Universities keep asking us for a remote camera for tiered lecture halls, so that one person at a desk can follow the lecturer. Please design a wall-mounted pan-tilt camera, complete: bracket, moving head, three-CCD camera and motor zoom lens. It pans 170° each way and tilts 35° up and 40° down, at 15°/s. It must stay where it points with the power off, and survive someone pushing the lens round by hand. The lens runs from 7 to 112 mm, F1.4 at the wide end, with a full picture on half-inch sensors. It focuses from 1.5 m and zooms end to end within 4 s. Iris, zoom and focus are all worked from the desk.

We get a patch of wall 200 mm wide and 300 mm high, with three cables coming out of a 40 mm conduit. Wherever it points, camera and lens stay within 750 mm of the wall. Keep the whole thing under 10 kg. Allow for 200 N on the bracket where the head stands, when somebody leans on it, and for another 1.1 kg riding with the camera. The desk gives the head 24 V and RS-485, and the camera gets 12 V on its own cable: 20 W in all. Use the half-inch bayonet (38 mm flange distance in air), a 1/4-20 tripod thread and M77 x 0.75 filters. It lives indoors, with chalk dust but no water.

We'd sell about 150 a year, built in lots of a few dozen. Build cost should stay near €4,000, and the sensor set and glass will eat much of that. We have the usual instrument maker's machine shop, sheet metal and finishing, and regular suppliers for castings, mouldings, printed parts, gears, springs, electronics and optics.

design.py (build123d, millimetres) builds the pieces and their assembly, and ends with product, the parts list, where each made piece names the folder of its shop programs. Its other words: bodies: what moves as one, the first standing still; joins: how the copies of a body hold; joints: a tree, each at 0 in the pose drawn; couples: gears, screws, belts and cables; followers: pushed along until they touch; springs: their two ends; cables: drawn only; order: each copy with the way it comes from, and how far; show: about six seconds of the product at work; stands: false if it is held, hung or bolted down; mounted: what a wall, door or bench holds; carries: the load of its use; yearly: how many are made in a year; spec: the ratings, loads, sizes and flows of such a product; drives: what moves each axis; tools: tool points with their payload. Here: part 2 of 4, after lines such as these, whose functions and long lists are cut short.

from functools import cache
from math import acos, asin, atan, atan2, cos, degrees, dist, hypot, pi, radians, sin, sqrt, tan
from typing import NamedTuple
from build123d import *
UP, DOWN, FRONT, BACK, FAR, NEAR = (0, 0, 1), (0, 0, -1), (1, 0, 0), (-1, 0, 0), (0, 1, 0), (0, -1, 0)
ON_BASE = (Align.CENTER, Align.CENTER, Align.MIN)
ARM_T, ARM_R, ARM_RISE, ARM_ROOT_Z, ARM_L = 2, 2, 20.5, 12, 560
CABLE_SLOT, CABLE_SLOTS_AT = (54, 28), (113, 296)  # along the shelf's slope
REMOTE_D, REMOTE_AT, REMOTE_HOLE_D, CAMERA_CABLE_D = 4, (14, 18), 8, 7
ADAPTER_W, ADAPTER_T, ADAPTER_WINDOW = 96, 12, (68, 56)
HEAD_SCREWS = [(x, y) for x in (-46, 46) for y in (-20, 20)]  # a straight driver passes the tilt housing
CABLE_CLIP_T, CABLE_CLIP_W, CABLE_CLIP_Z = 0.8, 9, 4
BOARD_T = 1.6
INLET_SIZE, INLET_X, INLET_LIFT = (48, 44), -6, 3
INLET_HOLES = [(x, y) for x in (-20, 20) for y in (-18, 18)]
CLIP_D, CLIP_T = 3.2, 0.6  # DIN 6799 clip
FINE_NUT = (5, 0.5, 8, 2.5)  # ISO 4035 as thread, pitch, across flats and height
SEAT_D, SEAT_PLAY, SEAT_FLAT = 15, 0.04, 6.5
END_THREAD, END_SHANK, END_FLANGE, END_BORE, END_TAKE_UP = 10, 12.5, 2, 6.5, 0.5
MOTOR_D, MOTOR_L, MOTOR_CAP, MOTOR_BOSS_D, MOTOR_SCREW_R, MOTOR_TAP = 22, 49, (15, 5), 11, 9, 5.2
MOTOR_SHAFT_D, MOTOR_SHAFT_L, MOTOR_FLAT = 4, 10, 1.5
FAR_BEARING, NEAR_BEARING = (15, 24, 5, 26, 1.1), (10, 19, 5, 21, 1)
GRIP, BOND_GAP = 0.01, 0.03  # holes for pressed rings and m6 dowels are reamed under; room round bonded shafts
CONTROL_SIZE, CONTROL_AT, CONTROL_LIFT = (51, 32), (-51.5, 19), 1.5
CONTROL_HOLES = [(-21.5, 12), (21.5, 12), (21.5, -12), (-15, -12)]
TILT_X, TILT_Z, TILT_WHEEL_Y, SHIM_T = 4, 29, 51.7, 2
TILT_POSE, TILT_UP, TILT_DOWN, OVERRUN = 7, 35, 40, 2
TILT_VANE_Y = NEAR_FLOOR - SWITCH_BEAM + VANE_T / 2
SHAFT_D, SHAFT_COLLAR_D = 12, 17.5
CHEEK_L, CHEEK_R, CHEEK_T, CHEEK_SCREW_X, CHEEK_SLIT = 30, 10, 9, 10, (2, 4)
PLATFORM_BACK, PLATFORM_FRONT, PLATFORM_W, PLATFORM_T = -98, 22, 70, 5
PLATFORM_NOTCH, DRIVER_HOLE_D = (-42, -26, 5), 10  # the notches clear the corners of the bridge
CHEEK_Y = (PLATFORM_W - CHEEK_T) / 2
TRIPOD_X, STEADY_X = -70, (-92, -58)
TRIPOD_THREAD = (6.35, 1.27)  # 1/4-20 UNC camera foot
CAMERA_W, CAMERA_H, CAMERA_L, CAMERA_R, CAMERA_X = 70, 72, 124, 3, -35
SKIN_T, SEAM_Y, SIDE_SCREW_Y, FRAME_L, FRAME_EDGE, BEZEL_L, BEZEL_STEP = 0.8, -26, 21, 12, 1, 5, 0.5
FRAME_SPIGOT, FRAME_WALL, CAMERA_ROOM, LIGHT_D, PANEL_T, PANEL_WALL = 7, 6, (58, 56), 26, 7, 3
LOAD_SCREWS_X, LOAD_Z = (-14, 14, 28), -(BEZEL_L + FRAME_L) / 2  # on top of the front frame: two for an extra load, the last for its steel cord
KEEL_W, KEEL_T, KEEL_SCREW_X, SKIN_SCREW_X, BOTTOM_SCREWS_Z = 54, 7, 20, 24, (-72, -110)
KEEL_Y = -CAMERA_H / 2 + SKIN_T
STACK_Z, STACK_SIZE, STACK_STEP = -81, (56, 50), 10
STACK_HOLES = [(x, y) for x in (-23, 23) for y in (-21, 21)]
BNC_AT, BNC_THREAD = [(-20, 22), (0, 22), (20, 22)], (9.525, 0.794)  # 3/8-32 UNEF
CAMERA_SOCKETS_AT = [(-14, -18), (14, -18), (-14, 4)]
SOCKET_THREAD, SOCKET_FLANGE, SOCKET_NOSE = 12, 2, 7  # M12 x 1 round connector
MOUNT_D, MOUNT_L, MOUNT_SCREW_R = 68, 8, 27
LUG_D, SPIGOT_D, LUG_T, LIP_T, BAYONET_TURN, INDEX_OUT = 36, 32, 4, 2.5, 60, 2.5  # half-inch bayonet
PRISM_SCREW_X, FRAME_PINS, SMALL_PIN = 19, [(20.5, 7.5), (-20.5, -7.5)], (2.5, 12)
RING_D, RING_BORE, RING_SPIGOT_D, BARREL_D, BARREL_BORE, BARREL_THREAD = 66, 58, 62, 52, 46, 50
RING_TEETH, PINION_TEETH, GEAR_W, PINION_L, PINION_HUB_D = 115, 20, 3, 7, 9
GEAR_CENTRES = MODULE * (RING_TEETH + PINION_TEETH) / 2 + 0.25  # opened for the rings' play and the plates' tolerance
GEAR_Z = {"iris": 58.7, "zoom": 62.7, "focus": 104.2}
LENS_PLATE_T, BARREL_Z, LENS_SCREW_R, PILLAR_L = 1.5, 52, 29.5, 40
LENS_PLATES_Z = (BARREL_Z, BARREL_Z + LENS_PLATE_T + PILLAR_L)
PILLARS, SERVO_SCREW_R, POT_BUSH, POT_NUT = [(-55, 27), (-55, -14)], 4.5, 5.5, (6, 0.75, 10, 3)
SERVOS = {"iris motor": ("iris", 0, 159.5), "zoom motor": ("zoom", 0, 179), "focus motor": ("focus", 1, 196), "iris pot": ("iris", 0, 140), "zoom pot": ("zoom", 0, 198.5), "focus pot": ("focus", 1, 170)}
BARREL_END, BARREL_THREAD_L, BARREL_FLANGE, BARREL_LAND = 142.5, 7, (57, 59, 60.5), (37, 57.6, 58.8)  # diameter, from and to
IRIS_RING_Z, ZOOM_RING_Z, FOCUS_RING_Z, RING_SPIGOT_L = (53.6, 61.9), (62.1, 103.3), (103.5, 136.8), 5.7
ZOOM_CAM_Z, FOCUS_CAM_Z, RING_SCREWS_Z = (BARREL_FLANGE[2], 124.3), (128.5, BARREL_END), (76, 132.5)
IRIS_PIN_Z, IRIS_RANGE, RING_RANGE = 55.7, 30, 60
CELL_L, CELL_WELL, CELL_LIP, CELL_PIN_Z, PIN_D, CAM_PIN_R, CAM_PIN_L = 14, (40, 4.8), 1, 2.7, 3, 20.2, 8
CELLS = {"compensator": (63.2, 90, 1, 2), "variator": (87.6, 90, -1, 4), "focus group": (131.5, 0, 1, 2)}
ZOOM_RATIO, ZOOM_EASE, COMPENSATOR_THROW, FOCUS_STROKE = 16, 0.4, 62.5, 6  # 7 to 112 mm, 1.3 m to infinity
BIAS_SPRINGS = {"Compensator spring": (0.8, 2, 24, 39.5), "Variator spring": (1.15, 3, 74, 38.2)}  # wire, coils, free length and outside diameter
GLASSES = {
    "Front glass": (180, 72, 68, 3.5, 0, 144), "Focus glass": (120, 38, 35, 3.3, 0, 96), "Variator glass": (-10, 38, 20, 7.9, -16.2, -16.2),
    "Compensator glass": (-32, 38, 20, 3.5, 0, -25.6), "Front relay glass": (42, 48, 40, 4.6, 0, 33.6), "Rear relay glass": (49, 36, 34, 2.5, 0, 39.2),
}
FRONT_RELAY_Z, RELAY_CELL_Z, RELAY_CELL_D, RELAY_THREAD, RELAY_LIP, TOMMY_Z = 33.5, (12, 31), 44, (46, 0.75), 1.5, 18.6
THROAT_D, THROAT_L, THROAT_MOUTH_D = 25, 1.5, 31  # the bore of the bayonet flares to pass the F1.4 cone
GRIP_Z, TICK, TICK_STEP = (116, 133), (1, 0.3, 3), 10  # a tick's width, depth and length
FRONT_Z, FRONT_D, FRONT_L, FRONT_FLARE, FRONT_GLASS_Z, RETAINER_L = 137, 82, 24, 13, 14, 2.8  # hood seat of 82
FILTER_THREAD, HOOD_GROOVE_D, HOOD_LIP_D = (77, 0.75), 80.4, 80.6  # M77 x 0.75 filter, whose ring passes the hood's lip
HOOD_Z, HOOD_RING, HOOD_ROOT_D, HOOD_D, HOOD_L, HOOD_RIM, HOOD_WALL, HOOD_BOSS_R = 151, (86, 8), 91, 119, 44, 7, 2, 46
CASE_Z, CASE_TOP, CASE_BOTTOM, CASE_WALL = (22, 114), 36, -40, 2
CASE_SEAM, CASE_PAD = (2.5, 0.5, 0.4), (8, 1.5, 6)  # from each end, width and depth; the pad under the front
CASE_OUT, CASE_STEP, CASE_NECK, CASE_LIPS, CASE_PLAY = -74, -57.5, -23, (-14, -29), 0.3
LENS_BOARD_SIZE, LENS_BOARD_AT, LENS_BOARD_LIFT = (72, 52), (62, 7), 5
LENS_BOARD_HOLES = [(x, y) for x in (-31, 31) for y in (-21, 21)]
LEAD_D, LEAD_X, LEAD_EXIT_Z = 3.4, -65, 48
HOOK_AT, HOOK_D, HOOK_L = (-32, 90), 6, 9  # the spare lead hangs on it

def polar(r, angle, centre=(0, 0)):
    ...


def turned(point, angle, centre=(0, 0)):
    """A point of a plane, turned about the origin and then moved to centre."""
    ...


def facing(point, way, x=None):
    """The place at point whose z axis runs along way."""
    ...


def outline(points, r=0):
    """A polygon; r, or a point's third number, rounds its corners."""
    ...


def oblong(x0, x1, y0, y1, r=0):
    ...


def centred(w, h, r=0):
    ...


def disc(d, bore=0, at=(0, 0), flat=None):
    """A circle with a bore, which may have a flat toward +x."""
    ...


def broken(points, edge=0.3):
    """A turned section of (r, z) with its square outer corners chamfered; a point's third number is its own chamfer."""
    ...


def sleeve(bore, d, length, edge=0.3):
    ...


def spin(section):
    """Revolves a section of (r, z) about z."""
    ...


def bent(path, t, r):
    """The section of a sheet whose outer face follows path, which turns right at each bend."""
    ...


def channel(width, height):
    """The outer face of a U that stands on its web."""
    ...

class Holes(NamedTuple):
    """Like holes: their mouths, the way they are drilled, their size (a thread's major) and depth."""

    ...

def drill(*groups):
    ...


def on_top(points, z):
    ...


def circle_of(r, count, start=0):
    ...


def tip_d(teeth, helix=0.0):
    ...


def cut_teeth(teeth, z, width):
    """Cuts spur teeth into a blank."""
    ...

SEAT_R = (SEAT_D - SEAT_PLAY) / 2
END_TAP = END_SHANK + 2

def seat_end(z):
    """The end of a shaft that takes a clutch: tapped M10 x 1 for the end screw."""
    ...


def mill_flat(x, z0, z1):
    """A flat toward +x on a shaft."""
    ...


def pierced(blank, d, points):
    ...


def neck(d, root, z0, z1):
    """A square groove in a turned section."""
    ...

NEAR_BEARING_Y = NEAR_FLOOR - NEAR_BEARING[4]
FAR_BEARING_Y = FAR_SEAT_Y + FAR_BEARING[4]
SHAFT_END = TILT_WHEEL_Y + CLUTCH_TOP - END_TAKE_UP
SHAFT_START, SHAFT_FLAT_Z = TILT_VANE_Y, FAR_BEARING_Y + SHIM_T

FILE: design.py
TILT_SHAFT_SECTION = broken([
    (0, SHAFT_START), (NEAR_BEARING[0] / 2, SHAFT_START), (NEAR_BEARING[0] / 2, NEAR_BEARING_Y + NEAR_BEARING[2]), (SHAFT_D / 2 - 0.015, NEAR_BEARING_Y + NEAR_BEARING[2]),
    (SHAFT_D / 2 - 0.015, PLATFORM_W / 2), (SHAFT_COLLAR_D / 2, PLATFORM_W / 2), (SHAFT_COLLAR_D / 2, FAR_BEARING_Y - FAR_BEARING[2]), (SEAT_D / 2, FAR_BEARING_Y - FAR_BEARING[2]),
    (SEAT_D / 2, FAR_BEARING_Y), (SEAT_R, FAR_BEARING_Y + 0.5), *seat_end(SHAFT_END), (0, SHAFT_END - END_TAP - 3 - (END_THREAD - 1) / 2 / tan(radians(59))),
])
SHAFT_END_HOLE = Holes([(0, 0, SHAFT_START)], UP, 4, 9, "tap", True)


def make_tilt_shaft():
    with BuildPart() as part:
        spin(TILT_SHAFT_SECTION)
        mill_flat(SEAT_FLAT, SHAFT_FLAT_Z, SHAFT_END)
        drill(SHAFT_END_HOLE)
    return part.part


VANE_COLLAR_L = NEAR_BEARING_Y - TILT_VANE_Y - 0.2  # end float, so that the vane's screw never loads the balls
VANE_COLLAR_SECTION = sleeve(NEAR_BEARING[0] + 0.1, 13, VANE_COLLAR_L, 0.2)


def make_vane_collar():
    with BuildPart() as part:
        spin(VANE_COLLAR_SECTION)
    return part.part


CHEEK_BORE = Holes([(0, 0, CHEEK_T / 2)], DOWN, SHAFT_D, CHEEK_T, "ream")
CHEEK_HOLES = [
    Holes([(-CHEEK_SCREW_X, CHEEK_R, 0)], NEAR, 3, 6.5, "tap", True),
    Holes([(CHEEK_SCREW_X, CHEEK_R, 0)], NEAR, 3, 1.7 * CHEEK_R, "tap", cbore=(3.4, CHEEK_R - sum(CHEEK_SLIT) / 2)),
]


def cheek_outline():
    end, apex = CHEEK_L / 2, -CHEEK_R * sqrt(2)
    return outline([(0, apex, CHEEK_R), (end, apex + end, 2), (end, CHEEK_R), (-end, CHEEK_R), (-end, apex + end, 2)])


def make_cheek():
    """A slit hub: the platform's front screw passes the slit and draws it shut on the shaft, 6 N m each."""
    with BuildPart() as part:
        extrude(cheek_outline(), CHEEK_T / 2, both=True)
        extrude(oblong(0, CHEEK_L, *CHEEK_SLIT), CHEEK_T, both=True, mode=Mode.SUBTRACT)
        drill(CHEEK_BORE, *CHEEK_HOLES)
    return part.part


PLATFORM_HOLES = [
    *[Holes([(x, y, PLATFORM_T) for y in (-CHEEK_Y, CHEEK_Y)], DOWN, 3.4, PLATFORM_T, sink=6.8) for x in (-CHEEK_SCREW_X, CHEEK_SCREW_X)],
    Holes([(x, 0, PLATFORM_T) for x in STEADY_X], DOWN, 3.4, PLATFORM_T),
    Holes([(TRIPOD_X, 0, PLATFORM_T)], DOWN, 6.8, PLATFORM_T),
]


def platform_flat():
    """The driver reaches the head's rear screws through it."""
    (start, end, depth), half = PLATFORM_NOTCH, PLATFORM_W / 2
    side = [(PLATFORM_BACK, half), (start - depth, half), (start, half - depth), (end, half - depth), (end + depth, half), (PLATFORM_FRONT, half)]
    reach = [((x - TILT_X) / cos(radians(TILT_POSE)) - (CHEEK_R + PLATFORM_T / 2) * tan(radians(TILT_POSE)), y) for x, y in HEAD_SCREWS if x < 0]
    return pierced(outline(side + [(x, -y) for x, y in side[::-1]], 1.5), DRIVER_HOLE_D, reach)


def make_platform():
    with BuildPart() as part:
        extrude(platform_flat(), PLATFORM_T)
        drill(*PLATFORM_HOLES)
    return part.part


# ---- Camera
INNER_TOP = CAMERA_H / 2 - SKIN_T
KEEL_FRONT, KEEL_BACK = -FRAME_L - FRAME_SPIGOT, PANEL_T - CAMERA_L
KEEL_SCREWS = [(x, KEEL_Y + KEEL_T / 2) for x in (-KEEL_SCREW_X, KEEL_SCREW_X)]
FRAME_SCREWS = [(k * KEEL_SCREW_X / 5, KEEL_Y + KEEL_T / 2) for k in (-5, -2, 2, 5)]  # they carry the lens
MOUNT_SCREWS = circle_of(MOUNT_SCREW_R, 4, 45)
PRISM_SCREWS = [(-PRISM_SCREW_X, 0), (PRISM_SCREW_X, 0)]
SKIN_SCREWS_Z = (-FRAME_L - FRAME_SPIGOT / 2, PANEL_T / 2 - CAMERA_L)


def skin_screw_holes(z):
    return Holes([(x, INNER_TOP, z) for x in (-SKIN_SCREW_X, SKIN_SCREW_X)], NEAR, 2, 4.2, "tap", True)


FRAME_HOLES = [
    Holes([(0, 0, 0)], DOWN, LIGHT_D, FRAME_WALL),
    Holes(on_top(MOUNT_SCREWS + PRISM_SCREWS, 0), DOWN, 2.5, FRAME_WALL, "tap"),
    Holes(on_top(FRAME_SCREWS, 0), DOWN, 2.9, -KEEL_FRONT, cbore=(5, 5)),
    Holes(on_top(FRAME_PINS, 0), DOWN, SMALL_PIN[0] - GRIP, FRAME_WALL, "ream"),
    Holes([(x, CAMERA_H / 2, LOAD_Z) for x in LOAD_SCREWS_X], NEAR, 4, 4, "tap", True),
]


def camera_outline():
    return centred(CAMERA_W, CAMERA_H, CAMERA_R)


def bezel_outline():
    return centred(CAMERA_W - 2 * BEZEL_STEP, CAMERA_H - 2 * BEZEL_STEP, CAMERA_R - BEZEL_STEP)


def camera_inside():
    return centred(CAMERA_W - 2 * SKIN_T - 0.2, 2 * INNER_TOP, CAMERA_R - SKIN_T + 0.3)


def camera_room():
    return centred(*CAMERA_ROOM, 5.5)


def make_front_frame():
    """Two dowels through its wall centre the prism on the mount ring."""
    with BuildPart() as part:
        extrude(bezel_outline(), -BEZEL_L)
        chamfer(part.edges().group_by(Axis.Z)[-1], FRAME_EDGE)
        extrude(Pos(0, 0, -BEZEL_L) * camera_outline(), BEZEL_L - FRAME_L)
        extrude(Pos(0, 0, -FRAME_L) * camera_inside(), -FRAME_SPIGOT)
        extrude(Pos(0, 0, -FRAME_WALL) * camera_room(), KEEL_FRONT, mode=Mode.SUBTRACT)
        drill(*FRAME_HOLES, skin_screw_holes(SKIN_SCREWS_Z[0]))
    return part.part


PANEL_HOLES = [
    Holes(on_top(KEEL_SCREWS, 0), UP, 2.9, PANEL_T),
    Holes(on_top(BNC_AT, 0), UP, BNC_THREAD[0], PANEL_WALL, "tap", fine=BNC_THREAD[1]),
    Holes(on_top(CAMERA_SOCKETS_AT, 0), UP, SOCKET_THREAD, PANEL_WALL, "tap", fine=1),
]


PANEL_SIDE_HOLES = [Holes([(side * (CAMERA_W / 2 - SKIN_T - 0.1), SIDE_SCREW_Y, PANEL_T / 2)], (-side, 0, 0), 2, 4.2, "tap", True) for side in (1, -1)]


def make_rear_panel():
    with BuildPart() as part:
        extrude(camera_inside(), PANEL_T)
        extrude(Pos(0, 0, PANEL_WALL) * camera_room(), PANEL_T, mode=Mode.SUBTRACT)
        drill(*PANEL_HOLES, *PANEL_SIDE_HOLES, skin_screw_holes(PANEL_T / 2))
    return part.part


# The keel lies flat, its y toward the camera's rear
KEEL_HOLES = [
    Holes([(0, CAMERA_X - TRIPOD_X, KEEL_T)], DOWN, TRIPOD_THREAD[0], KEEL_T, "tap", fine=TRIPOD_THREAD[1]),
    Holes([(0, CAMERA_X - x, KEEL_T) for x in STEADY_X] + [(x, y - STACK_Z, KEEL_T) for x, y in STACK_HOLES], DOWN, 3, KEEL_T, "tap"),
    Holes([(0, -z, KEEL_T) for z in BOTTOM_SCREWS_Z], DOWN, 2.5, KEEL_T, "tap"),
]
KEEL_END_HOLES = [Holes([(x, -z, KEEL_T / 2) for x, _ in row], way, 2.5, 7, "tap", True) for row, z, way in ((FRAME_SCREWS, KEEL_FRONT, FAR), (KEEL_SCREWS, KEEL_BACK, NEAR))]


def keel_outline():
    return oblong(-KEEL_W / 2, KEEL_W / 2, -KEEL_FRONT, -KEEL_BACK, 1)


def keel_window():
    return oblong(-17, 17, 79, 103, 5.5)


def make_keel():
    with BuildPart() as part:
        extrude(keel_outline(), KEEL_T)
        extrude(keel_window(), KEEL_T, mode=Mode.SUBTRACT)
        drill(*KEEL_HOLES, *KEEL_END_HOLES)
    return part.part


# Both covers stand on their webs, x toward the camera's rear
SKIN_L = CAMERA_L - FRAME_L - 0.1
TOP_SKIN_H, BOTTOM_SKIN_H = CAMERA_H / 2 - SEAM_Y - 0.1, CAMERA_H / 2 + SEAM_Y - 0.1
TOP_SKIN_HOLES = [Holes([(-z - CAMERA_L + SKIN_L, y, 0) for z in SKIN_SCREWS_Z for y in (-SKIN_SCREW_X, SKIN_SCREW_X)], UP, 2.4, SKIN_T)]
SIDE_SKIN_HOLES = [Holes([(SKIN_L - PANEL_T / 2, side * CAMERA_W / 2, CAMERA_H / 2 - SIDE_SCREW_Y)], (0, -side, 0), 2.4, SKIN_T) for side in (1, -1)]
BOTTOM_SKIN_HOLES = [Holes([(-z - CAMERA_L + SKIN_L, 0, 0) for z in stations], UP, d, SKIN_T) for d, stations in ((6.8, [TRIPOD_X - CAMERA_X]), (3.4, [x - CAMERA_X for x in STEADY_X]), (2.9, BOTTOM_SCREWS_Z))]


def make_top_cover():
    with BuildPart() as part:
        extrude(Plane.YZ * bent(channel(CAMERA_W, TOP_SKIN_H), SKIN_T, CAMERA_R - SKIN_T), SKIN_L, dir=FRONT)
        drill(*TOP_SKIN_HOLES, *SIDE_SKIN_HOLES)
    return part.part


def make_bottom_cover():
    with BuildPart() as part:
        extrude(Plane.YZ * bent(channel(CAMERA_W, BOTTOM_SKIN_H), SKIN_T, CAMERA_R - SKIN_T), SKIN_L, dir=FRONT)
        drill(*BOTTOM_SKIN_HOLES)
    return part.part


def bayonet(play, start):
    """Three lugs: a circle with three flats."""
    r, flat = LUG_D / 2 + play, SPIGOT_D / 2 + play
    with BuildSketch() as sketch:
        Circle(r)
        RegularPolygon(flat, 3, major_radius=False, rotation=start, mode=Mode.INTERSECT)
        fillet(sketch.vertices(), 5.5)
    return sketch.sketch


def bayonet_mouth():
    return bayonet(0.05, 90 + BAYONET_TURN)


def bayonet_lugs():
    return bayonet(0, 90)


MOUNT_RING_SECTION = broken([(LUG_D / 2 + 0.1, 0), (MOUNT_D / 2, 0), (MOUNT_D / 2, MOUNT_L, 0.5), (SPIGOT_D / 2 - 1, MOUNT_L, 0), (SPIGOT_D / 2 - 1, MOUNT_L - LIP_T, 0), (LUG_D / 2 + 0.1, MOUNT_L - LIP_T)])
MOUNT_RING_HOLES = Holes(on_top(MOUNT_SCREWS, MOUNT_L), DOWN, 2.9, MOUNT_L, cbore=(5, 3))
MOUNT_PIN_HOLES = Holes(on_top(FRAME_PINS, 0), UP, SMALL_PIN[0] + 0.02, 3.5, "ream", True)
# The lock screw's cone enters a dimple that lies a little ahead of it, and so draws the lens onto the flange
DIMPLE_Z, LOCK_DRAW, LOCK_L = -LIP_T - LUG_T / 2, 0.2, 12
LOCK_Z = MOUNT_L + DIMPLE_Z - LOCK_DRAW
LOCK_HOLE = Holes([(0, MOUNT_D / 2, LOCK_Z)], NEAR, 3, (MOUNT_D - LUG_D) / 2, "tap", cbore=(3.4, 8))


def index_slot():
    """The lens's index pin finds it in one place only, and stops at its end."""
    with BuildSketch() as sketch:
        SlotArc(CenterArc((0, 0), MOUNT_SCREW_R, -BAYONET_TURN / 2, BAYONET_TURN), PIN_D + 0.1)
    return sketch.sketch


def make_mount_ring():
    with BuildPart() as part:
        spin(MOUNT_RING_SECTION)
        extrude(bayonet_mouth(), MOUNT_L, mode=Mode.SUBTRACT)
        extrude(Pos(0, 0, MOUNT_L) * index_slot(), INDEX_OUT + 0.5, dir=DOWN, mode=Mode.SUBTRACT)
        drill(MOUNT_RING_HOLES, MOUNT_PIN_HOLES, LOCK_HOLE)
    return part.part


# ---- Lens
LENS_MOUNT_L = BARREL_Z - MOUNT_L
LUG_Z = (-LIP_T - 0.03 - LUG_T, -LIP_T - 0.03)
COLLAR_L = CASE_Z[0] - MOUNT_L - 0.5
MOUNT_RELIEF = (BARREL_THREAD + 0.4, LENS_MOUNT_L - BARREL_THREAD_L - 4, LENS_MOUNT_L - BARREL_THREAD_L - 1)
RELAY_SEAT_D, RELAY_SEAT_Z, RELAY_FLOOR = GLASSES["Front relay glass"][1], FRONT_RELAY_Z - MOUNT_L, RELAY_CELL_Z[0] - MOUNT_L - 1
RELAY_RELIEF = (RELAY_THREAD[0] + 0.4, 14, 16)
LENS_MOUNT_SECTION = broken([
    (THROAT_D / 2, LUG_Z[0]), (LUG_D / 2, LUG_Z[0]), (LUG_D / 2, LUG_Z[1], 0), (SPIGOT_D / 2, LUG_Z[1]), (SPIGOT_D / 2, 0), (MOUNT_D / 2, 0, 0.5), (MOUNT_D / 2, 2), (MOUNT_D / 2 + 1, COLLAR_L - 2), (MOUNT_D / 2 + 1, COLLAR_L), (RING_D / 2, COLLAR_L),
    (RING_D / 2, LENS_MOUNT_L), (BARREL_THREAD / 2, LENS_MOUNT_L), (BARREL_THREAD / 2, MOUNT_RELIEF[2], 0), (MOUNT_RELIEF[0] / 2, MOUNT_RELIEF[2]), (MOUNT_RELIEF[0] / 2, MOUNT_RELIEF[1]),
    (RELAY_SEAT_D / 2, MOUNT_RELIEF[1]), (RELAY_SEAT_D / 2, RELAY_SEAT_Z), (RELAY_THREAD[0] / 2, RELAY_SEAT_Z, 0), (RELAY_THREAD[0] / 2, RELAY_RELIEF[2], 0), (RELAY_RELIEF[0] / 2, RELAY_RELIEF[2]), (RELAY_RELIEF[0] / 2, RELAY_RELIEF[1]),
    (RELAY_CELL_D / 2, RELAY_RELIEF[1]), (RELAY_CELL_D / 2, RELAY_FLOOR), (THROAT_MOUTH_D / 2, RELAY_FLOOR), (THROAT_D / 2, LUG_Z[0] + THROAT_L),
])
LENS_SCREWS = circle_of(LENS_SCREW_R, 3)
LENS_MOUNT_HOLES = [
    Holes(on_top(LENS_SCREWS, LENS_MOUNT_L), DOWN, 2, 5.5, "tap", True),
    Holes(on_top([polar(MOUNT_SCREW_R, -BAYONET_TURN / 2)], 0), UP, PIN_D - GRIP, CAM_PIN_L - INDEX_OUT, "ream", True),
    Holes([(MOUNT_D / 2 + 1, 0, RELAY_FLOOR + 3)], BACK, 3, (MOUNT_D - RELAY_CELL_D) / 2 + 1.5, "tap", cbore=(3.4, 8)),
    Holes([(0, LUG_D / 2, DIMPLE_Z)], NEAR, 1, 1.6, blind=True, sink=3),
]
TOMMY_WINDOW = (32, 4, 19)  # length, width, and floor from the axis


def make_lens_mount():
    """A tommy bar turns the relay cell through the window in its far side; the set screw beside it locks the cell."""
    with BuildPart() as part:
        spin(LENS_MOUNT_SECTION)
        with BuildSketch(Plane.XY.offset(LUG_Z[0])):
            Circle(LUG_D)
            add(bayonet_lugs(), mode=Mode.SUBTRACT)
        extrude(amount=LUG_T, mode=Mode.SUBTRACT)
        with BuildSketch(Plane.YZ.offset(TOMMY_WINDOW[2])):
            with Locations((0, TOMMY_Z - MOUNT_L)):
                SlotOverall(*TOMMY_WINDOW[:2])
        extrude(amount=MOUNT_D, mode=Mode.SUBTRACT)
        drill(*LENS_MOUNT_HOLES)
    return part.part


RELAY_CELL_L, RELAY_CELL_R, RELAY_THREAD_L = RELAY_CELL_Z[1] - RELAY_CELL_Z[0], RELAY_CELL_D / 2 - 0.02, 6
RELAY_GLASS_R, RELAY_CLEAR_R = (d / 2 for d in GLASSES["Rear relay glass"][1:3])
RELAY_CELL_SECTION = broken([
    (RELAY_CLEAR_R, 0), (RELAY_CELL_R, 0), (RELAY_CELL_R, RELAY_CELL_L - RELAY_THREAD_L), (RELAY_THREAD[0] / 2, RELAY_CELL_L - RELAY_THREAD_L, 0), (RELAY_THREAD[0] / 2, RELAY_CELL_L, 0.5),
    (RELAY_GLASS_R, RELAY_CELL_L), (RELAY_GLASS_R, RELAY_LIP), (RELAY_CLEAR_R, RELAY_LIP),
])
TOMMY_HOLES = [Holes([(*polar(RELAY_CELL_D / 2, a), TOMMY_Z - RELAY_CELL_Z[0])], (*polar(-1, a), 0), 2, 2.5, blind=True) for a in range(0, 360, 45)]


def make_relay_cell():
    """Its thread sets the back focus, 1 mm each way."""
    with BuildPart() as part:
        spin(RELAY_CELL_SECTION)
        drill(*TOMMY_HOLES)
    return part.part


def lift(cell, turn):
    """How far a cell stands ahead of its place at tele and infinity, when its ring is turned from the middle."""
    share = (RING_RANGE - turn) / (2 * RING_RANGE)
    if cell == "focus group":
        return FOCUS_STROKE * (1 - share)
    f, g, most = -GLASSES["Variator glass"][0], -GLASSES["Compensator glass"][0], sqrt(ZOOM_RATIO)
    stroke = f * (most - 1 / most) * share * (1 - ZOOM_EASE + ZOOM_EASE * share)
    if cell == "variator":
        return stroke
    # The variator's image moves by f (m + 1 / m); the compensator goes out and back so that its own image stands still
    m = 1 / (1 / most + stroke / f)
    shift = f * (m + 1 / m - most - 1 / most)
    gap = COMPENSATOR_THROW**2 / (COMPENSATOR_THROW + g) + shift
    return shift + COMPENSATOR_THROW - (gap + sqrt(gap**2 + 4 * gap * g)) / 2


def travel(cell, reach=RING_RANGE):
    """The least and the greatest lift."""
    lifts = [lift(cell, turn) for turn in range(-reach, reach + 1)]
    return min(lifts), max(lifts)


BARREL_L, BARREL_R, CAM_REACH = BARREL_END - BARREL_Z, BARREL_D / 2 - 0.03, RING_RANGE + OVERRUN
BARREL_RELIEF = (BARREL_THREAD - 1.4, 2)


def barrel_end(z, side):
    return [(BARREL_R, z), (BARREL_RELIEF[0] / 2, z), (BARREL_RELIEF[0] / 2, z + side * BARREL_RELIEF[1]), (BARREL_THREAD / 2, z + side * BARREL_RELIEF[1], 0),
            (BARREL_THREAD / 2, z + side * BARREL_THREAD_L, 0.7), (BARREL_BORE / 2, z + side * BARREL_THREAD_L)]


def barrel_rib(r, d, start, end):
    return [(r, start - BARREL_Z), (d / 2, start - BARREL_Z, 0.2), (d / 2, end - BARREL_Z, 0.2), (r, end - BARREL_Z)]


# The zoom cam bears on the flange, and the compensator's spring on the land in the bore
BARREL_SECTION = broken(barrel_end(0, -1)[::-1] + barrel_rib(BARREL_R, *BARREL_FLANGE) + barrel_end(BARREL_L, 1) + barrel_rib(BARREL_BORE / 2, *BARREL_LAND)[::-1])
IRIS_SLOT = (3, 18)  # width, and floor from the axis


def guide_slot(cell):
    """The straight slot of a cell's pins, in a plane through the axis."""
    (z, angle, *_), (low, high) = CELLS[cell], travel(cell, CAM_REACH)
    with BuildSketch(Plane.YZ.rotated((0, 0, angle))) as sketch:
        with Locations((0, z + (low + high) / 2 - BARREL_Z)):
            SlotCenterToCenter(high - low + 0.5, PIN_D + 0.06, rotation=90)
    return sketch.sketch


def make_barrel():
    with BuildPart() as part:
        spin(BARREL_SECTION)
        for cell in CELLS:
            extrude(guide_slot(cell), BARREL_D, both=True, mode=Mode.SUBTRACT)
        extrude(Pos(0, 0, IRIS_PIN_Z - BARREL_Z) * oblong(IRIS_SLOT[1], BARREL_D, -BARREL_D, BARREL_D), IRIS_SLOT[0] / 2, both=True, mode=Mode.SUBTRACT)
    return part.part


FRONT_GLASS_D, FRONT_CLEAR_D, FRONT_RIM = GLASSES["Front glass"][1:4]
FILTER_RELIEF = (FILTER_THREAD[0] + 0.4, FRONT_GLASS_Z + FRONT_RIM - 1.8, FRONT_GLASS_Z + FRONT_RIM)
FRONT_RECESS = (RING_BORE + 0.6, BARREL_END - FRONT_Z)
HOOD_GROOVE = tuple(HOOD_Z + HOOD_RING[1] / 2 - FRONT_Z + z for z in (-1.75, 1.75))
FRONT_SECTION = broken([
    (BARREL_THREAD / 2, FRONT_RECESS[1]), (FRONT_RECESS[0] / 2, FRONT_RECESS[1]), (FRONT_RECESS[0] / 2, 0), (RING_D / 2, 0), (RING_D / 2, 2), (FRONT_D / 2, FRONT_FLARE), *neck(FRONT_D, HOOD_GROOVE_D, *HOOD_GROOVE),
    (FRONT_D / 2, FRONT_L, 0.2), (FILTER_THREAD[0] / 2, FRONT_L), (FILTER_THREAD[0] / 2, FILTER_RELIEF[2], 0), (FILTER_RELIEF[0] / 2, FILTER_RELIEF[2]), (FILTER_RELIEF[0] / 2, FILTER_RELIEF[1]),
    (FRONT_GLASS_D / 2, FILTER_RELIEF[1]), (FRONT_GLASS_D / 2, FRONT_GLASS_Z), (FRONT_CLEAR_D / 2, FRONT_GLASS_Z), (FRONT_CLEAR_D / 2, FRONT_RECESS[1] + BARREL_THREAD_L), (BARREL_THREAD / 2, FRONT_RECESS[1] + BARREL_THREAD_L, 0),
])


def make_front_barrel():
    """The hood's thumb screw enters the groove."""
    with BuildPart() as part:
        spin(FRONT_SECTION)
    return part.part


GLASS_RETAINER_SECTION = sleeve(FRONT_CLEAR_D + 0.4, FILTER_THREAD[0], RETAINER_L)
GLASS_RETAINER_HOLES = Holes(on_top(circle_of(FRONT_GLASS_D / 2 + 0.2, 2), RETAINER_L), DOWN, 1.5, 1.5, blind=True)  # for a pin spanner


def make_glass_retainer():
    """It leaves 3.7 of the thread for a filter."""
    with BuildPart() as part:
        spin(GLASS_RETAINER_SECTION)
        drill(GLASS_RETAINER_HOLES)
    return part.part


RING_TIP_R = tip_d(RING_TEETH) / 2
IRIS_RING_L, ZOOM_RING_L, FOCUS_RING_L = (end - start for start, end in (IRIS_RING_Z, ZOOM_RING_Z, FOCUS_RING_Z))


def gear_band(z):
    return [(RING_D / 2, z), (RING_TIP_R, z, 0), (RING_TIP_R, z + GEAR_W, 0), (RING_D / 2, z + GEAR_W)]


IRIS_HUB_L = BARREL_FLANGE[1] - IRIS_RING_Z[0] - 0.1
IRIS_RING_SECTION = broken([
    (BARREL_D / 2, 0), (RING_D / 2, 0), *gear_band(GEAR_Z["iris"] - IRIS_RING_Z[0]), (RING_D / 2, IRIS_RING_L), (RING_BORE / 2 + 0.3, IRIS_RING_L), (RING_BORE / 2 + 0.3, IRIS_HUB_L), (BARREL_D / 2, IRIS_HUB_L),
])
# The zoom ring's spigot is the focus ring's journal under its gear
ZOOM_RING_SECTION = broken([
    (RING_BORE / 2, 0), (RING_D / 2, 0), *gear_band(GEAR_Z["zoom"] - ZOOM_RING_Z[0]), (RING_D / 2, ZOOM_RING_L), (RING_SPIGOT_D / 2 - 0.05, ZOOM_RING_L),
    (RING_SPIGOT_D / 2 - 0.05, ZOOM_RING_L + RING_SPIGOT_L), (RING_BORE / 2, ZOOM_RING_L + RING_SPIGOT_L),
])
FOCUS_RING_SECTION = broken([
    (RING_SPIGOT_D / 2, 0), (RING_D / 2, 0), *gear_band(GEAR_Z["focus"] - FOCUS_RING_Z[0]), (RING_D / 2, FOCUS_RING_L), (RING_BORE / 2, FOCUS_RING_L), (RING_BORE / 2, FOCUS_CAM_Z[0] - FOCUS_RING_Z[0]),
    (RING_BORE / 2 + 0.5, FOCUS_CAM_Z[0] - FOCUS_RING_Z[0] - 1), (RING_BORE / 2 + 0.5, RING_SPIGOT_L), (RING_SPIGOT_D / 2, RING_SPIGOT_L),
])
IRIS_PIN_HOLE = Holes([(RING_D / 2, 0, IRIS_PIN_Z - IRIS_RING_Z[0])], BACK, SMALL_PIN[0] - GRIP, (RING_D - BARREL_D) / 2 + 0.5, "ream")
RING_SCREW_SUNK = 0.6


def ring_screw_holes(z, angle, ring_z, cam_z):
    """A countersunk screw ties a ring to its cam without play."""
    way = (*polar(-1, angle), 0)
    return (Holes([(*polar(RING_D / 2, angle), z - ring_z[0])], way, 2.2, (RING_D - RING_BORE) / 2 + 0.5, sink=4.5 + 2 * RING_SCREW_SUNK),
            Holes([(*polar(RING_BORE / 2, angle), z - cam_z[0])], way, 2, (RING_BORE - BARREL_D) / 2 + 0.5, "tap"))


ZOOM_RING_HOLE, ZOOM_CAM_HOLE = ring_screw_holes(RING_SCREWS_Z[0], 0, ZOOM_RING_Z, ZOOM_CAM_Z)
FOCUS_RING_HOLE, FOCUS_CAM_HOLE = ring_screw_holes(RING_SCREWS_Z[1], 270, FOCUS_RING_Z, FOCUS_CAM_Z)
TICKS = [polar(RING_D / 2 + TICK[0] / 2 - TICK[1], 180 + a) for a in range(-RING_RANGE, RING_RANGE + 1, TICK_STEP)]


def make_iris_ring():
    with BuildPart() as part:
        spin(IRIS_RING_SECTION)
        drill(IRIS_PIN_HOLE)
        cut_teeth(RING_TEETH, GEAR_Z["iris"] - IRIS_RING_Z[0], GEAR_W)
    return part.part


def make_zoom_ring():
    with BuildPart() as part:
        spin(ZOOM_RING_SECTION)
        drill(ZOOM_RING_HOLE)
        cut_teeth(RING_TEETH, GEAR_Z["zoom"] - ZOOM_RING_Z[0], GEAR_W)
    return part.part


def make_focus_ring():
    """Its grip is knurled; the ticks of the distance scale stand at its front edge."""
    with BuildPart() as part:
        spin(FOCUS_RING_SECTION)
        drill(FOCUS_RING_HOLE)
        with BuildSketch(Plane.XY.offset(FOCUS_RING_L)):
            with Locations(*TICKS):
                Circle(TICK[0] / 2)
        extrude(amount=-TICK[2], mode=Mode.SUBTRACT)
        cut_teeth(RING_TEETH, GEAR_Z["focus"] - FOCUS_RING_Z[0], GEAR_W)
    return part.part


CAM_R, CAM_RELIEF = (BARREL_D + RING_BORE) / 4, 0.05
ZOOM_CAM_SECTION, FOCUS_CAM_SECTION = (sleeve(BARREL_D, RING_BORE - 0.1, end - start) for start, end in (ZOOM_CAM_Z, FOCUS_CAM_Z))


def on_track(cell, turn, offset, r=CAM_R):
    """The place in a cam that lies offset from a cell's pin, square to the track and toward its face; x runs along the pin."""
    z, angle, push, _ = CELLS[cell]
    slope = atan((lift(cell, turn + 0.01) - lift(cell, turn - 0.01)) / radians(0.02) / r)
    return Rot(0, 0, angle - turn) * Pos(0, push * offset * sin(slope), z + lift(cell, turn) + push * offset * cos(slope))


def track_ends(cell):
    """The middles of the round ends of a track, which stop the ring."""
    return [on_track(cell, turn, PIN_D / 2 + CAM_RELIEF - CELLS[cell][3]) for turn in (-CAM_REACH, CAM_REACH)]

def cut_tracks(cell, span):
    """Cuts a pair of face tracks into the end of a cam; a spring keeps the cell's pins on them."""
    push, r = CELLS[cell][2:]
    mouth = (span[0] - 3, span[1] + 5)[push < 0]
    faces = [on_track(cell, CAM_REACH * k / 10, PIN_D / 2) for k in range(-10, 11)]
    with BuildPart(mode=Mode.PRIVATE) as track:
        loft([place * (Plane.XZ * oblong(CAM_R - 3, CAM_R + 3, *sorted((0, mouth - place.position.Z)))) for place in faces])
    for half in (0, 180):
        with Locations(Pos(0, 0, -span[0]) * Rot(0, 0, half)):
            add(track.part, mode=Mode.SUBTRACT)
        for place in track_ends(cell):
            end = Plane.YZ.offset(CAM_R) * outline([(-r, -push * BARREL_L), (-r, push * r, r - 0.01), (r, push * r, r - 0.01), (r, -push * BARREL_L)])
            extrude(Pos(0, 0, -span[0]) * Rot(0, 0, half) * place * end, 4, both=True, mode=Mode.SUBTRACT)


def make_zoom_cam():
    """The stronger spring, the variator's, holds it on the barrel's flange."""
    with BuildPart() as part:
        spin(ZOOM_CAM_SECTION)
        cut_tracks("compensator", ZOOM_CAM_Z)
        cut_tracks("variator", ZOOM_CAM_Z)
        drill(ZOOM_CAM_HOLE)
    return part.part


def make_focus_cam():
    """The variator's spring holds it against the front barrel."""
    with BuildPart() as part:
        spin(FOCUS_CAM_SECTION)
        cut_tracks("focus group", FOCUS_CAM_Z)
        drill(FOCUS_CAM_HOLE)
    return part.part


# A cell's z runs from its spring's end toward its glass
CELL_R, CELL_SEAT_Z = BARREL_BORE / 2 - 0.025, CELL_WELL[1] + CELL_LIP
CELL_GLASS_R, CELL_CLEAR_R = (d / 2 for d in GLASSES["Focus glass"][1:3])
CELL_SECTION = broken([
    (CELL_WELL[0] / 2, 0), (CELL_R, 0), (CELL_R, CELL_L), (CELL_GLASS_R, CELL_L), (CELL_GLASS_R, CELL_SEAT_Z), (CELL_CLEAR_R, CELL_SEAT_Z, 0.2), (CELL_CLEAR_R, CELL_WELL[1], 0.2), (CELL_WELL[0] / 2, CELL_WELL[1]),
])
CELL_HOLES = [Holes([(side * CELL_R, 0, CELL_PIN_Z)], (-side, 0, 0), PIN_D - GRIP, CELL_R - CELL_WELL[0] / 2 + 0.2, "ream") for side in (1, -1)]


def make_lens_cell():
    """Cells, cams and rings run in lens grease."""
    with BuildPart() as part:
        spin(CELL_SECTION)
        drill(*CELL_HOLES)
    return part.part


def spring_seat(cell):
    z, _, push, _ = CELLS[cell]
    return z + lift(cell, 0) + push * (CELL_WELL[1] - CELL_PIN_Z)


SPRING_SPANS = {"Compensator spring": (BARREL_LAND[2], spring_seat("compensator")), "Variator spring": (spring_seat("variator"), spring_seat("focus group"))}


def bias_spring(name):
    (wire, _, _, d), (start, end) = BIAS_SPRINGS[name], SPRING_SPANS[name]
    spin(sleeve(d - 2 * wire, d, end - start, 0))


def make_compensator_spring():
    """0.5 to 0.6 N, against 0.2 N of the cell's weight at full tilt."""
    with BuildPart() as part:
        bias_spring("Compensator spring")
    return part.part


def make_variator_spring():
    """2.3 to 7.4 N; it parts variator and focus group, and has room to swell in their wells."""
    with BuildPart() as part:
        bias_spring("Variator spring")
    return part.part


SERVO_SHAFT_D, SERVO_FLAT, SERVO_TAP = 3, 1, 2.1
PINION_TIP_R = tip_d(PINION_TEETH) / 2
PINION_SECTION = broken([(SERVO_SHAFT_D / 2, 0), (PINION_TIP_R, 0, 0), (PINION_TIP_R, GEAR_W, 0), (PINION_HUB_D / 2, GEAR_W), (PINION_HUB_D / 2, PINION_L), (SERVO_SHAFT_D / 2, PINION_L)])
PINION_HOLE, HUB_HOLE = (Holes([(PINION_HUB_D / 2, 0, z)], BACK, 2, 3.4, "tap") for z in (GEAR_W + 2, 1.9))
SLIP_BORE = FINE_NUT[0] + 0.04  # it passes over the hub's thread
SLIP_PINION_SECTION = broken([(SLIP_BORE / 2, 0, 0.2), (PINION_TIP_R, 0, 0), (PINION_TIP_R, GEAR_W, 0), (SLIP_BORE / 2, GEAR_W, 0.2)])
HUB_Z, HUB_NOSE = 2 * LENS_PLATE_T, GEAR_W + 3.4  # from the gearmotor's face; journal and thread
HUB_COLLARS = {ring: GEAR_Z[ring] - BARREL_Z - HUB_Z for ring in ("iris", "zoom")}


def make_pinion():
    with BuildPart() as part:
        spin(PINION_SECTION)
        drill(PINION_HOLE)
        cut_teeth(PINION_TEETH, 0, GEAR_W)
    return part.part


def make_slip_pinion():
    """Greased and pinched on its hub by a disc spring, it is set to slip at 0.09 N m: at a stop, or when a hand turns the ring."""
    with BuildPart() as part:
        spin(SLIP_PINION_SECTION)
        cut_teeth(PINION_TEETH, 0, GEAR_W)
    return part.part


def hub_section(collar):
    r = FINE_NUT[0] / 2
    return broken([(SERVO_SHAFT_D / 2, 0), (PINION_HUB_D / 2, 0), (PINION_HUB_D / 2, collar, 0.2), (r, collar), (r, collar + HUB_NOSE), (SERVO_SHAFT_D / 2, collar + HUB_NOSE, 0)])


def make_pinion_hub():
    with BuildPart() as part:
        spin(hub_section(HUB_COLLARS["zoom"]))
        drill(HUB_HOLE)
    return part.part


def make_iris_hub():
    with BuildPart() as part:
        spin(hub_section(HUB_COLLARS["iris"]))
        drill(HUB_HOLE)
    return part.part


def with_servo_holes(blank, plate):
    flat = pierced(blank, 3.4, PILLARS)
    for name, (_, on, angle) in SERVOS.items():
        if on == plate and "pot" in name:
            flat = pierced(flat, POT_NUT[0] + 0.1, [polar(GEAR_CENTRES, angle)])
        elif on == plate:
            flat = pierced(pierced(flat, 4.2, [polar(GEAR_CENTRES, angle)]), 1.8, [turned((GEAR_CENTRES, y), angle) for y in (-SERVO_SCREW_R, SERVO_SCREW_R)])
    return flat


LENS_PLATE_HOLES = Holes(on_top(LENS_SCREWS, LENS_PLATE_T), DOWN, 2.4, LENS_PLATE_T, sink=4.5)
PLATE_OUT, PLATE_TOP, PLATE_BOTTOM = -59.5, CASE_TOP - CASE_WALL - CASE_PLAY, CASE_NECK + CASE_WALL + CASE_PLAY  # these edges pilot the drive case


def lens_plate_flat():
    with BuildSketch() as sketch:
        add(outline([(-20, PLATE_BOTTOM), (-20, 20), (-24, PLATE_TOP, 2), (PLATE_OUT, PLATE_TOP, 4), (PLATE_OUT, PLATE_BOTTOM, 4)]))
        Circle(RING_D / 2)
        Circle(BARREL_D / 2 + 0.05, mode=Mode.SUBTRACT)
    return with_servo_holes(sketch.sketch, 0)


def make_lens_plate():
    with BuildPart() as part:
        extrude(lens_plate_flat(), LENS_PLATE_T)
        drill(LENS_PLATE_HOLES)
    return part.part


def focus_plate_flat():
    with BuildSketch() as sketch:
        add(oblong(PLATE_OUT, -30, PLATE_BOTTOM, PLATE_TOP, 3))
        Circle(RING_D / 2 + 1, mode=Mode.SUBTRACT)
    return with_servo_holes(sketch.sketch, 1)


def make_focus_plate():
    with BuildPart() as part:
        extrude(focus_plate_flat(), LENS_PLATE_T)
    return part.part


CASE_BOSS_Z, CASE_SCREW_Z = LENS_PLATES_Z[1] + LENS_PLATE_T + STACK_STEP, CASE_Z[1] - 3
LENS_BOARD_X = CASE_OUT + CASE_WALL + LENS_BOARD_LIFT
LENS_BOARD_POSTS = [(LENS_BOARD_X, LENS_BOARD_AT[1] + y, LENS_BOARD_AT[0] + z) for z, y in LENS_BOARD_HOLES]
LEAD_HOLE = Holes([(LEAD_X, CASE_BOTTOM, LEAD_EXIT_Z)], FAR, 5, CASE_WALL)


def case_outline(inset):
    """The outside, or a skin that lies inset within it; open toward the barrel."""
    out, bottom, step, neck_y, top = CASE_OUT + inset, CASE_BOTTOM + inset, CASE_STEP - inset, CASE_NECK + inset, CASE_TOP - inset
    return outline([(out, bottom, 4 - inset), (step, bottom, 3 - inset), (step, neck_y, 2 + inset), (CASE_LIPS[0], neck_y), (CASE_LIPS[0], top), (out, top, 4 - inset)])


def make_drive_case():
    """Its foot stands outboard of the head's near case; its walls keep 1.2 from every gear."""
    w, length = CASE_WALL, CASE_Z[1] - CASE_Z[0]
    with BuildPart() as part:
        extrude(Pos(0, 0, CASE_Z[0]) * case_outline(0), length)
        fillet([e for e in part.edges() if e.bounding_box().size.Z < 0.01 and e.center().X < CASE_LIPS[0] - 0.1], 1.2)
        for z in (CASE_Z[0] + CASE_SEAM[0], CASE_Z[1] - CASE_SEAM[0]):
            extrude(Pos(0, 0, z) * (case_outline(-0.5) - case_outline(CASE_SEAM[2])), CASE_SEAM[1] / 2, both=True, mode=Mode.SUBTRACT)
        extrude(Pos(0, 0, CASE_Z[0] + w) * case_outline(w), length - 2 * w, mode=Mode.SUBTRACT)
        extrude(Pos(0, 0, CASE_Z[0]) * disc(RING_D + 1), w, mode=Mode.SUBTRACT)
        extrude(Pos(0, 0, CASE_Z[0] + w) * disc(RING_D + 2.4), length, mode=Mode.SUBTRACT)
        extrude(Pos(0, 0, CASE_Z[0] + w) * oblong(CASE_LIPS[1] - 2, 0, CASE_NECK - 1, 0), length - 2 * w, mode=Mode.SUBTRACT)
        with Locations(*on_top(PILLARS, CASE_BOSS_Z)):
            Cylinder(5, CASE_Z[1] - w - CASE_BOSS_Z, align=ON_BASE)
        with Locations(*[facing(p, BACK) for p in LENS_BOARD_POSTS]):
            Cylinder(2.7, LENS_BOARD_LIFT, align=ON_BASE)
        with Locations(facing((CASE_STEP, *HOOK_AT), FRONT)):
            Cylinder(HOOK_D / 2, HOOK_L, align=ON_BASE)
            with Locations((0, 0, HOOK_L)):
                Cylinder(HOOK_D / 2 + 2, w, align=ON_BASE)
        with Locations((LEAD_X, CASE_BOTTOM, CASE_Z[1] - CASE_PAD[2] / 2 - 1.2)):
            Box(CASE_PAD[0], 2 * CASE_PAD[1], CASE_PAD[2])
        drill(
            Holes(on_top(PILLARS, CASE_Z[1]), DOWN, 3.4, CASE_Z[1] - CASE_BOSS_Z, cbore=(6.2, CASE_Z[1] - CASE_SCREW_Z)),
            Holes(LENS_BOARD_POSTS, BACK, 1.7, 5.6),
            LEAD_HOLE,
        )
    return part.part


HOOD_SEAT = FRONT_L - (HOOD_Z - FRONT_Z)
THUMB_HOLE = Holes([(0, HOOD_BOSS_R, HOOD_RING[1] / 2)], NEAR, 4, HOOD_BOSS_R - FRONT_D / 2)  # for a heat-set insert M3


def make_hood():
    bore, rim, w = FRONT_D / 2 + 0.3, HOOD_L - HOOD_RIM, HOOD_WALL
    with BuildPart() as part:
        spin([(bore + 0.5, 0), (HOOD_RING[0] / 2, 0), (HOOD_RING[0] / 2, HOOD_RING[1]), (HOOD_ROOT_D / 2, HOOD_RING[1]), (HOOD_D / 2 - 1, rim), (HOOD_D / 2, HOOD_L), (HOOD_D / 2 - w, HOOD_L), (HOOD_D / 2 - 1 - w, rim + 0.4),
              (HOOD_ROOT_D / 2 - 0.4, HOOD_SEAT + w), (HOOD_LIP_D / 2, HOOD_SEAT + w), (HOOD_LIP_D / 2, HOOD_SEAT), (bore, HOOD_SEAT), (bore, 0.5)])
        with Locations(facing(THUMB_HOLE.at[0], NEAR)):
            Cylinder(3.9, HOOD_BOSS_R - HOOD_RING[0] / 2 + 1, align=ON_BASE)
        drill(THUMB_HOLE)
    return part.part


# ---- Boards
# Where the leads plug in; a JST SH socket stands 4.3 high, and 6.3 with its plug. On each board, sockets with the same pin count have the same pin-out
HEADER_Z, PLUG_Z = BOARD_T + 4.3, BOARD_T + 6.3
INLET_SOCKETS = {"desk": (19, 0), "supply": (-4.5, -17), "bus": (4.5, -17)}
CONTROL_SOCKETS = {"supply": (22, -4.3), "bus": (22, 4.3), "pan": (13.2, -12.3), "tilt": (12.5, 12.3), "switches": (2.7, -12.3), "lens": (3.2, 12.3)}
LEAD_SOCKET = (LEAD_EXIT_Z - LENS_BOARD_AT[0], 22)
SERVO_SOCKETS = [(-25, -10), (-25, 1), (24, 9), (-19, -19), (-25, 12), (24, -3)]
CAMERA_SOCKETS = [(-7, 10), (8, 10)]
STACK_SOCKETS = [(-9, 19.5), (0, 19.5), (9, 19.5)]


def inlet_board_flat():
    return pierced(centred(*INLET_SIZE, 3), 3.2, INLET_HOLES)


def control_board_flat():
    x, y = CONTROL_SIZE[0] / 2, CONTROL_SIZE[1] / 2
    return pierced(outline([(-x, 7 - y), (7 - x, -y), (x, -y), (x, y), (-x, y)], 3), 2.7, CONTROL_HOLES)


def lens_board_flat():
    return pierced(centred(*LENS_BOARD_SIZE, 2), 2.7, LENS_BOARD_HOLES)


def stack_board_flat():
    return pierced(centred(*STACK_SIZE, 2), 3.2, STACK_HOLES)


def make_inlet_board():
    with BuildPart() as part:
        extrude(inlet_board_flat(), BOARD_T)
    return part.part


def make_control_board():
    with BuildPart() as part:
        extrude(control_board_flat(), BOARD_T)
    return part.part


def make_lens_board():
    with BuildPart() as part:
        extrude(lens_board_flat(), BOARD_T)
    return part.part


def make_camera_power_board():
    with BuildPart() as part:
        extrude(stack_board_flat(), BOARD_T)
    return part.part


# ---- Bought parts
HEADS = {  # diameter and height
    "ISO4762": {2: (3.8, 2), 2.5: (4.5, 2.5), 3: (5.5, 3), 4: (7, 4), 5: (8.5, 5)},
    "ISO7045": {1.6: (3.2, 1.3), 2: (4, 1.6), 2.5: (5, 2.1), 3: (5.6, 2.4), 4: (8, 3.1)},
    "ISO7380": {3: (5.7, 1.65), 4: (7.6, 2.2)},
    "ISO10642": {2: (4.48, 1.24), 3: (6.72, 1.86)},
    "TAPPING": {2.2: (4.2, 1.8)},
    "1/4-20": {6.35: (11, 4)},
}


@cache
def screw(standard, d, length):
    r, tip = d / 2, 0.12 * d
    head, high = HEADS.get(standard, {}).get(d, (d, 0))
    shank = [(0, -length), (r - tip, -length), (r, tip - length)]
    with BuildPart() as part:
        if standard == "ISO10642":
            spin([*shank, (r, -high), (head / 2, 0), (0, 0)])
            high = 0
        elif standard == "ISO4027":
            spin([(0, -length), (r / 3, -length), (r, 2 * r / 3 - length), (r, 0), (0, 0)])
        elif standard in ("ISO4026", "ROD"):
            spin([*shank, (r, 0), (0, 0)])
        else:
            side, crown = {"ISO4762": (0.9, 0.45), "ISO7380": (0.15, 0.27)}.get(standard, (0.45, 0.3))
            spin([*shank, (r, 0), (head / 2, 0), (head / 2, side * high), (crown * head, high), (0, high)])
        if standard != "ROD":
            with BuildSketch(Plane.XY.offset(high)):
                if standard in ("ISO7045", "TAPPING"):
                    Rectangle(0.5 * head, 0.12 * head)
                    Rectangle(0.12 * head, 0.5 * head)
                else:
                    RegularPolygon(d * (0.4 if standard == "ISO4762" else 0.26), 6, major_radius=False)
            extrude(amount=-0.38 * d, mode=Mode.SUBTRACT)
    return part.part


def round_part(section):
    with BuildPart() as part:
        spin(section)
    return part.part


def washer(bore, d, t):
    return round_part(sleeve(bore, d, t, 0))


def dowel(d, length):
    return round_part(broken([(0, 0), (d / 2, 0), (d / 2, length), (0, length)]))


def bush(bore, hole, length):
    r = hole / 2 + 0.02
    return round_part(broken([(bore / 2, -length), (r, -length), (r, 0), (r + 0.8, 0), (r + 0.8, 0.4), (bore / 2, 0.4)], 0.25))


def nut(d, flats, high):
    with BuildPart() as part:
        with BuildSketch():
            RegularPolygon(flats / 2, 6, major_radius=False)
        extrude(amount=high)
        face, corner, edge = flats / 2 - 0.1, 0.6 * flats, 0.06 * flats
        revolve(Plane.XZ * outline([(d / 2, 0), (face, 0), (corner, edge), (corner, high - edge), (face, high), (d / 2, high)]), Axis.Z, mode=Mode.INTERSECT)
    return part.part


def clinch_nut(d, shank, body, high):
    return round_part([(d / 2, -0.9), (shank / 2, -0.9), (shank / 2, 0), (body / 2, 0), (body / 2, high), (d / 2, high)])


def make_grommet():
    length, width = CABLE_SLOT
    with BuildPart() as part:
        for z, t, more in ((0, 1.5, 4), (-ARM_T, ARM_T, 0), (-ARM_T - 1.5, 1.5, 4)):
            with BuildSketch(Plane.XY.offset(z)):
                SlotOverall(length + more, width + more)
                SlotOverall(length - 3, width - 3, mode=Mode.SUBTRACT)
            extrude(amount=t)
    return part.part


def round_grommet(cable_d, hole_d, wall):
    """It grips its lead."""
    bore, r, lip = cable_d / 2, hole_d / 2, 0.7
    return round_part([(bore, lip), (r + 1, lip), (r + 1, 0), (r, 0), (r, -wall), (r + 1, -wall), (r + 1, -wall - lip), (bore, -wall - lip)])


def band(*cables):
    """A strap round cables of these diameters, which lie side by side along x, the first on the origin."""
    centres = [sum(cables[:k]) + (d - cables[0]) / 2 for k, d in enumerate(cables)]
    with BuildSketch() as sketch:
        for more, mode in ((CABLE_CLIP_T, Mode.ADD), (0, Mode.SUBTRACT)):
            rounds = [(x, d / 2 + more) for x, d in zip(centres, cables)]
            for x, r in rounds:
                add(disc(2 * r, at=(x, 0)), mode=mode)
            for (xa, ra), (xb, rb) in zip(rounds, rounds[1:]):
                angle = degrees(acos((ra - rb) / (xb - xa)))
                add(outline([polar(ra, angle, (xa, 0)), polar(rb, angle, (xb, 0)), polar(rb, -angle, (xb, 0)), polar(ra, -angle, (xa, 0))]), mode=mode)
    return sketch.sketch


CABLE_CLIP_DROP = CABLE_CLIP_Z + ADAPTER_T - CAMERA_CABLE_D / 2 - 1


def make_cable_clip():
    """A P-clip for camera cable and remote lead; its screw enters along -x."""
    with BuildPart() as part:
        extrude(Plane.XZ * (Pos(REMOTE_D / 2 + CABLE_CLIP_T, -CABLE_CLIP_DROP) * band(REMOTE_D, CAMERA_CABLE_D)), CABLE_CLIP_W / 2, both=True)
        extrude(Plane.XZ * oblong(0, CABLE_CLIP_T, -CABLE_CLIP_DROP, CABLE_CLIP_Z), CABLE_CLIP_W / 2, both=True)
        drill(Holes([(CABLE_CLIP_T, 0, 0)], BACK, 3.4, CABLE_CLIP_T))
    return part.part


def tie(*cables):
    with BuildPart() as part:
        extrude(band(*cables), 1.25, both=True)
        with Locations((-cables[0] / 2 - 1.7, 0, 0)):
            Box(2.6, 3, 3.5)
    return part.part


def inner_ring(bearing):
    bore, d, w = bearing[:3]
    return round_part(sleeve(bore, bore + 0.32 * (d - bore), w, 0.15))


def outer_ring(bearing):
    """With its shields; a flange is at the top."""
    bore, d, w, *flange = bearing
    inside, rim = (bore + 0.32 * (d - bore)) / 2 + 0.05, (d - 0.3 * (d - bore)) / 2
    top = [(d / 2, w - flange[1]), (flange[0] / 2, w - flange[1]), (flange[0] / 2, w)] if flange else [(d / 2, w)]
    return round_part(broken([(inside, 0.3, 0), (rim, 0.3), (rim, 0, 0), (d / 2, 0), *top, (rim, w, 0), (rim, w - 0.3), (inside, w - 0.3, 0)], 0.15))


def disc_spring(d, bore, t, free, high):
    """As squeezed, its inner edge on z = 0."""
    return round_part([(bore / 2, 0), (d / 2, high - t), (d / 2, high), (bore / 2, t)])


def make_clip():
    with BuildPart() as part:
        extrude(disc(7, CLIP_D), CLIP_T)
        extrude(outline([(0, -1.3), (4, -1.6), (4, 1.6), (0, 1.3)]), CLIP_T, mode=Mode.SUBTRACT)
    return part.part


def make_gearmotor():
    """Gearhead, motor and encoder cap."""
    r, bore = MOTOR_D / 2, MOTOR_SHAFT_D / 2 + 0.03
    with BuildPart() as part:
        spin([(0, -MOTOR_L), (MOTOR_CAP[0] / 2, -MOTOR_L), (MOTOR_CAP[0] / 2, MOTOR_CAP[1] - MOTOR_L), (r - 0.3, MOTOR_CAP[1] - MOTOR_L), (r - 0.3, -21), (r, -21), (r, 0), (MOTOR_BOSS_D / 2 - 0.01, 0), (MOTOR_BOSS_D / 2 - 0.01, 1.5), (bore, 1.5), (bore, -6.05), (0, -6.05)])
        drill(Holes([(0, y, 0) for y in (-MOTOR_SCREW_R, MOTOR_SCREW_R)], DOWN, 2, MOTOR_TAP))
    return part.part


def output_shaft(d, flat, length=MOTOR_SHAFT_L):
    with BuildPart() as part:
        spin(broken([(0, -6), (d / 2, -6), (d / 2, length), (0, length)]))
        mill_flat(flat, length - 8, length)
    return part.part


def make_lens_motor():
    """24 long, and 26 over its rear bearing and tags."""
    with BuildPart() as part:
        extrude(centred(10, 12), -9)
        with BuildSketch(Plane.XY.offset(-9)):
            Circle(6)
            Rectangle(10, 12, mode=Mode.INTERSECT)
        extrude(amount=-15)
        extrude(Pos(0, 0, -24) * disc(5), -1.2)
        with Locations(*[(0, y, -25) for y in (-4.5, 4.5)]):
            Box(1.5, 0.5, 2)
        extrude(disc(4), 0.7)
        drill(Holes([(0, 0, 0.7)], DOWN, SERVO_SHAFT_D + 0.06, 6.75), Holes([(0, y, 0) for y in (-SERVO_SCREW_R, SERVO_SCREW_R)], DOWN, 1.6, SERVO_TAP))
    return part.part


def make_potentiometer():
    with BuildPart() as part:
        extrude(disc(13), -17)
        extrude(disc(POT_NUT[0]), POT_BUSH)
        with Locations(*[(x, 0, -18) for x in (-3, 0, 3)]):
            Box(1.5, 0.5, 2)
        drill(Holes([(0, 0, POT_BUSH)], DOWN, SERVO_SHAFT_D + 0.06, POT_BUSH + 6.05))
    return part.part
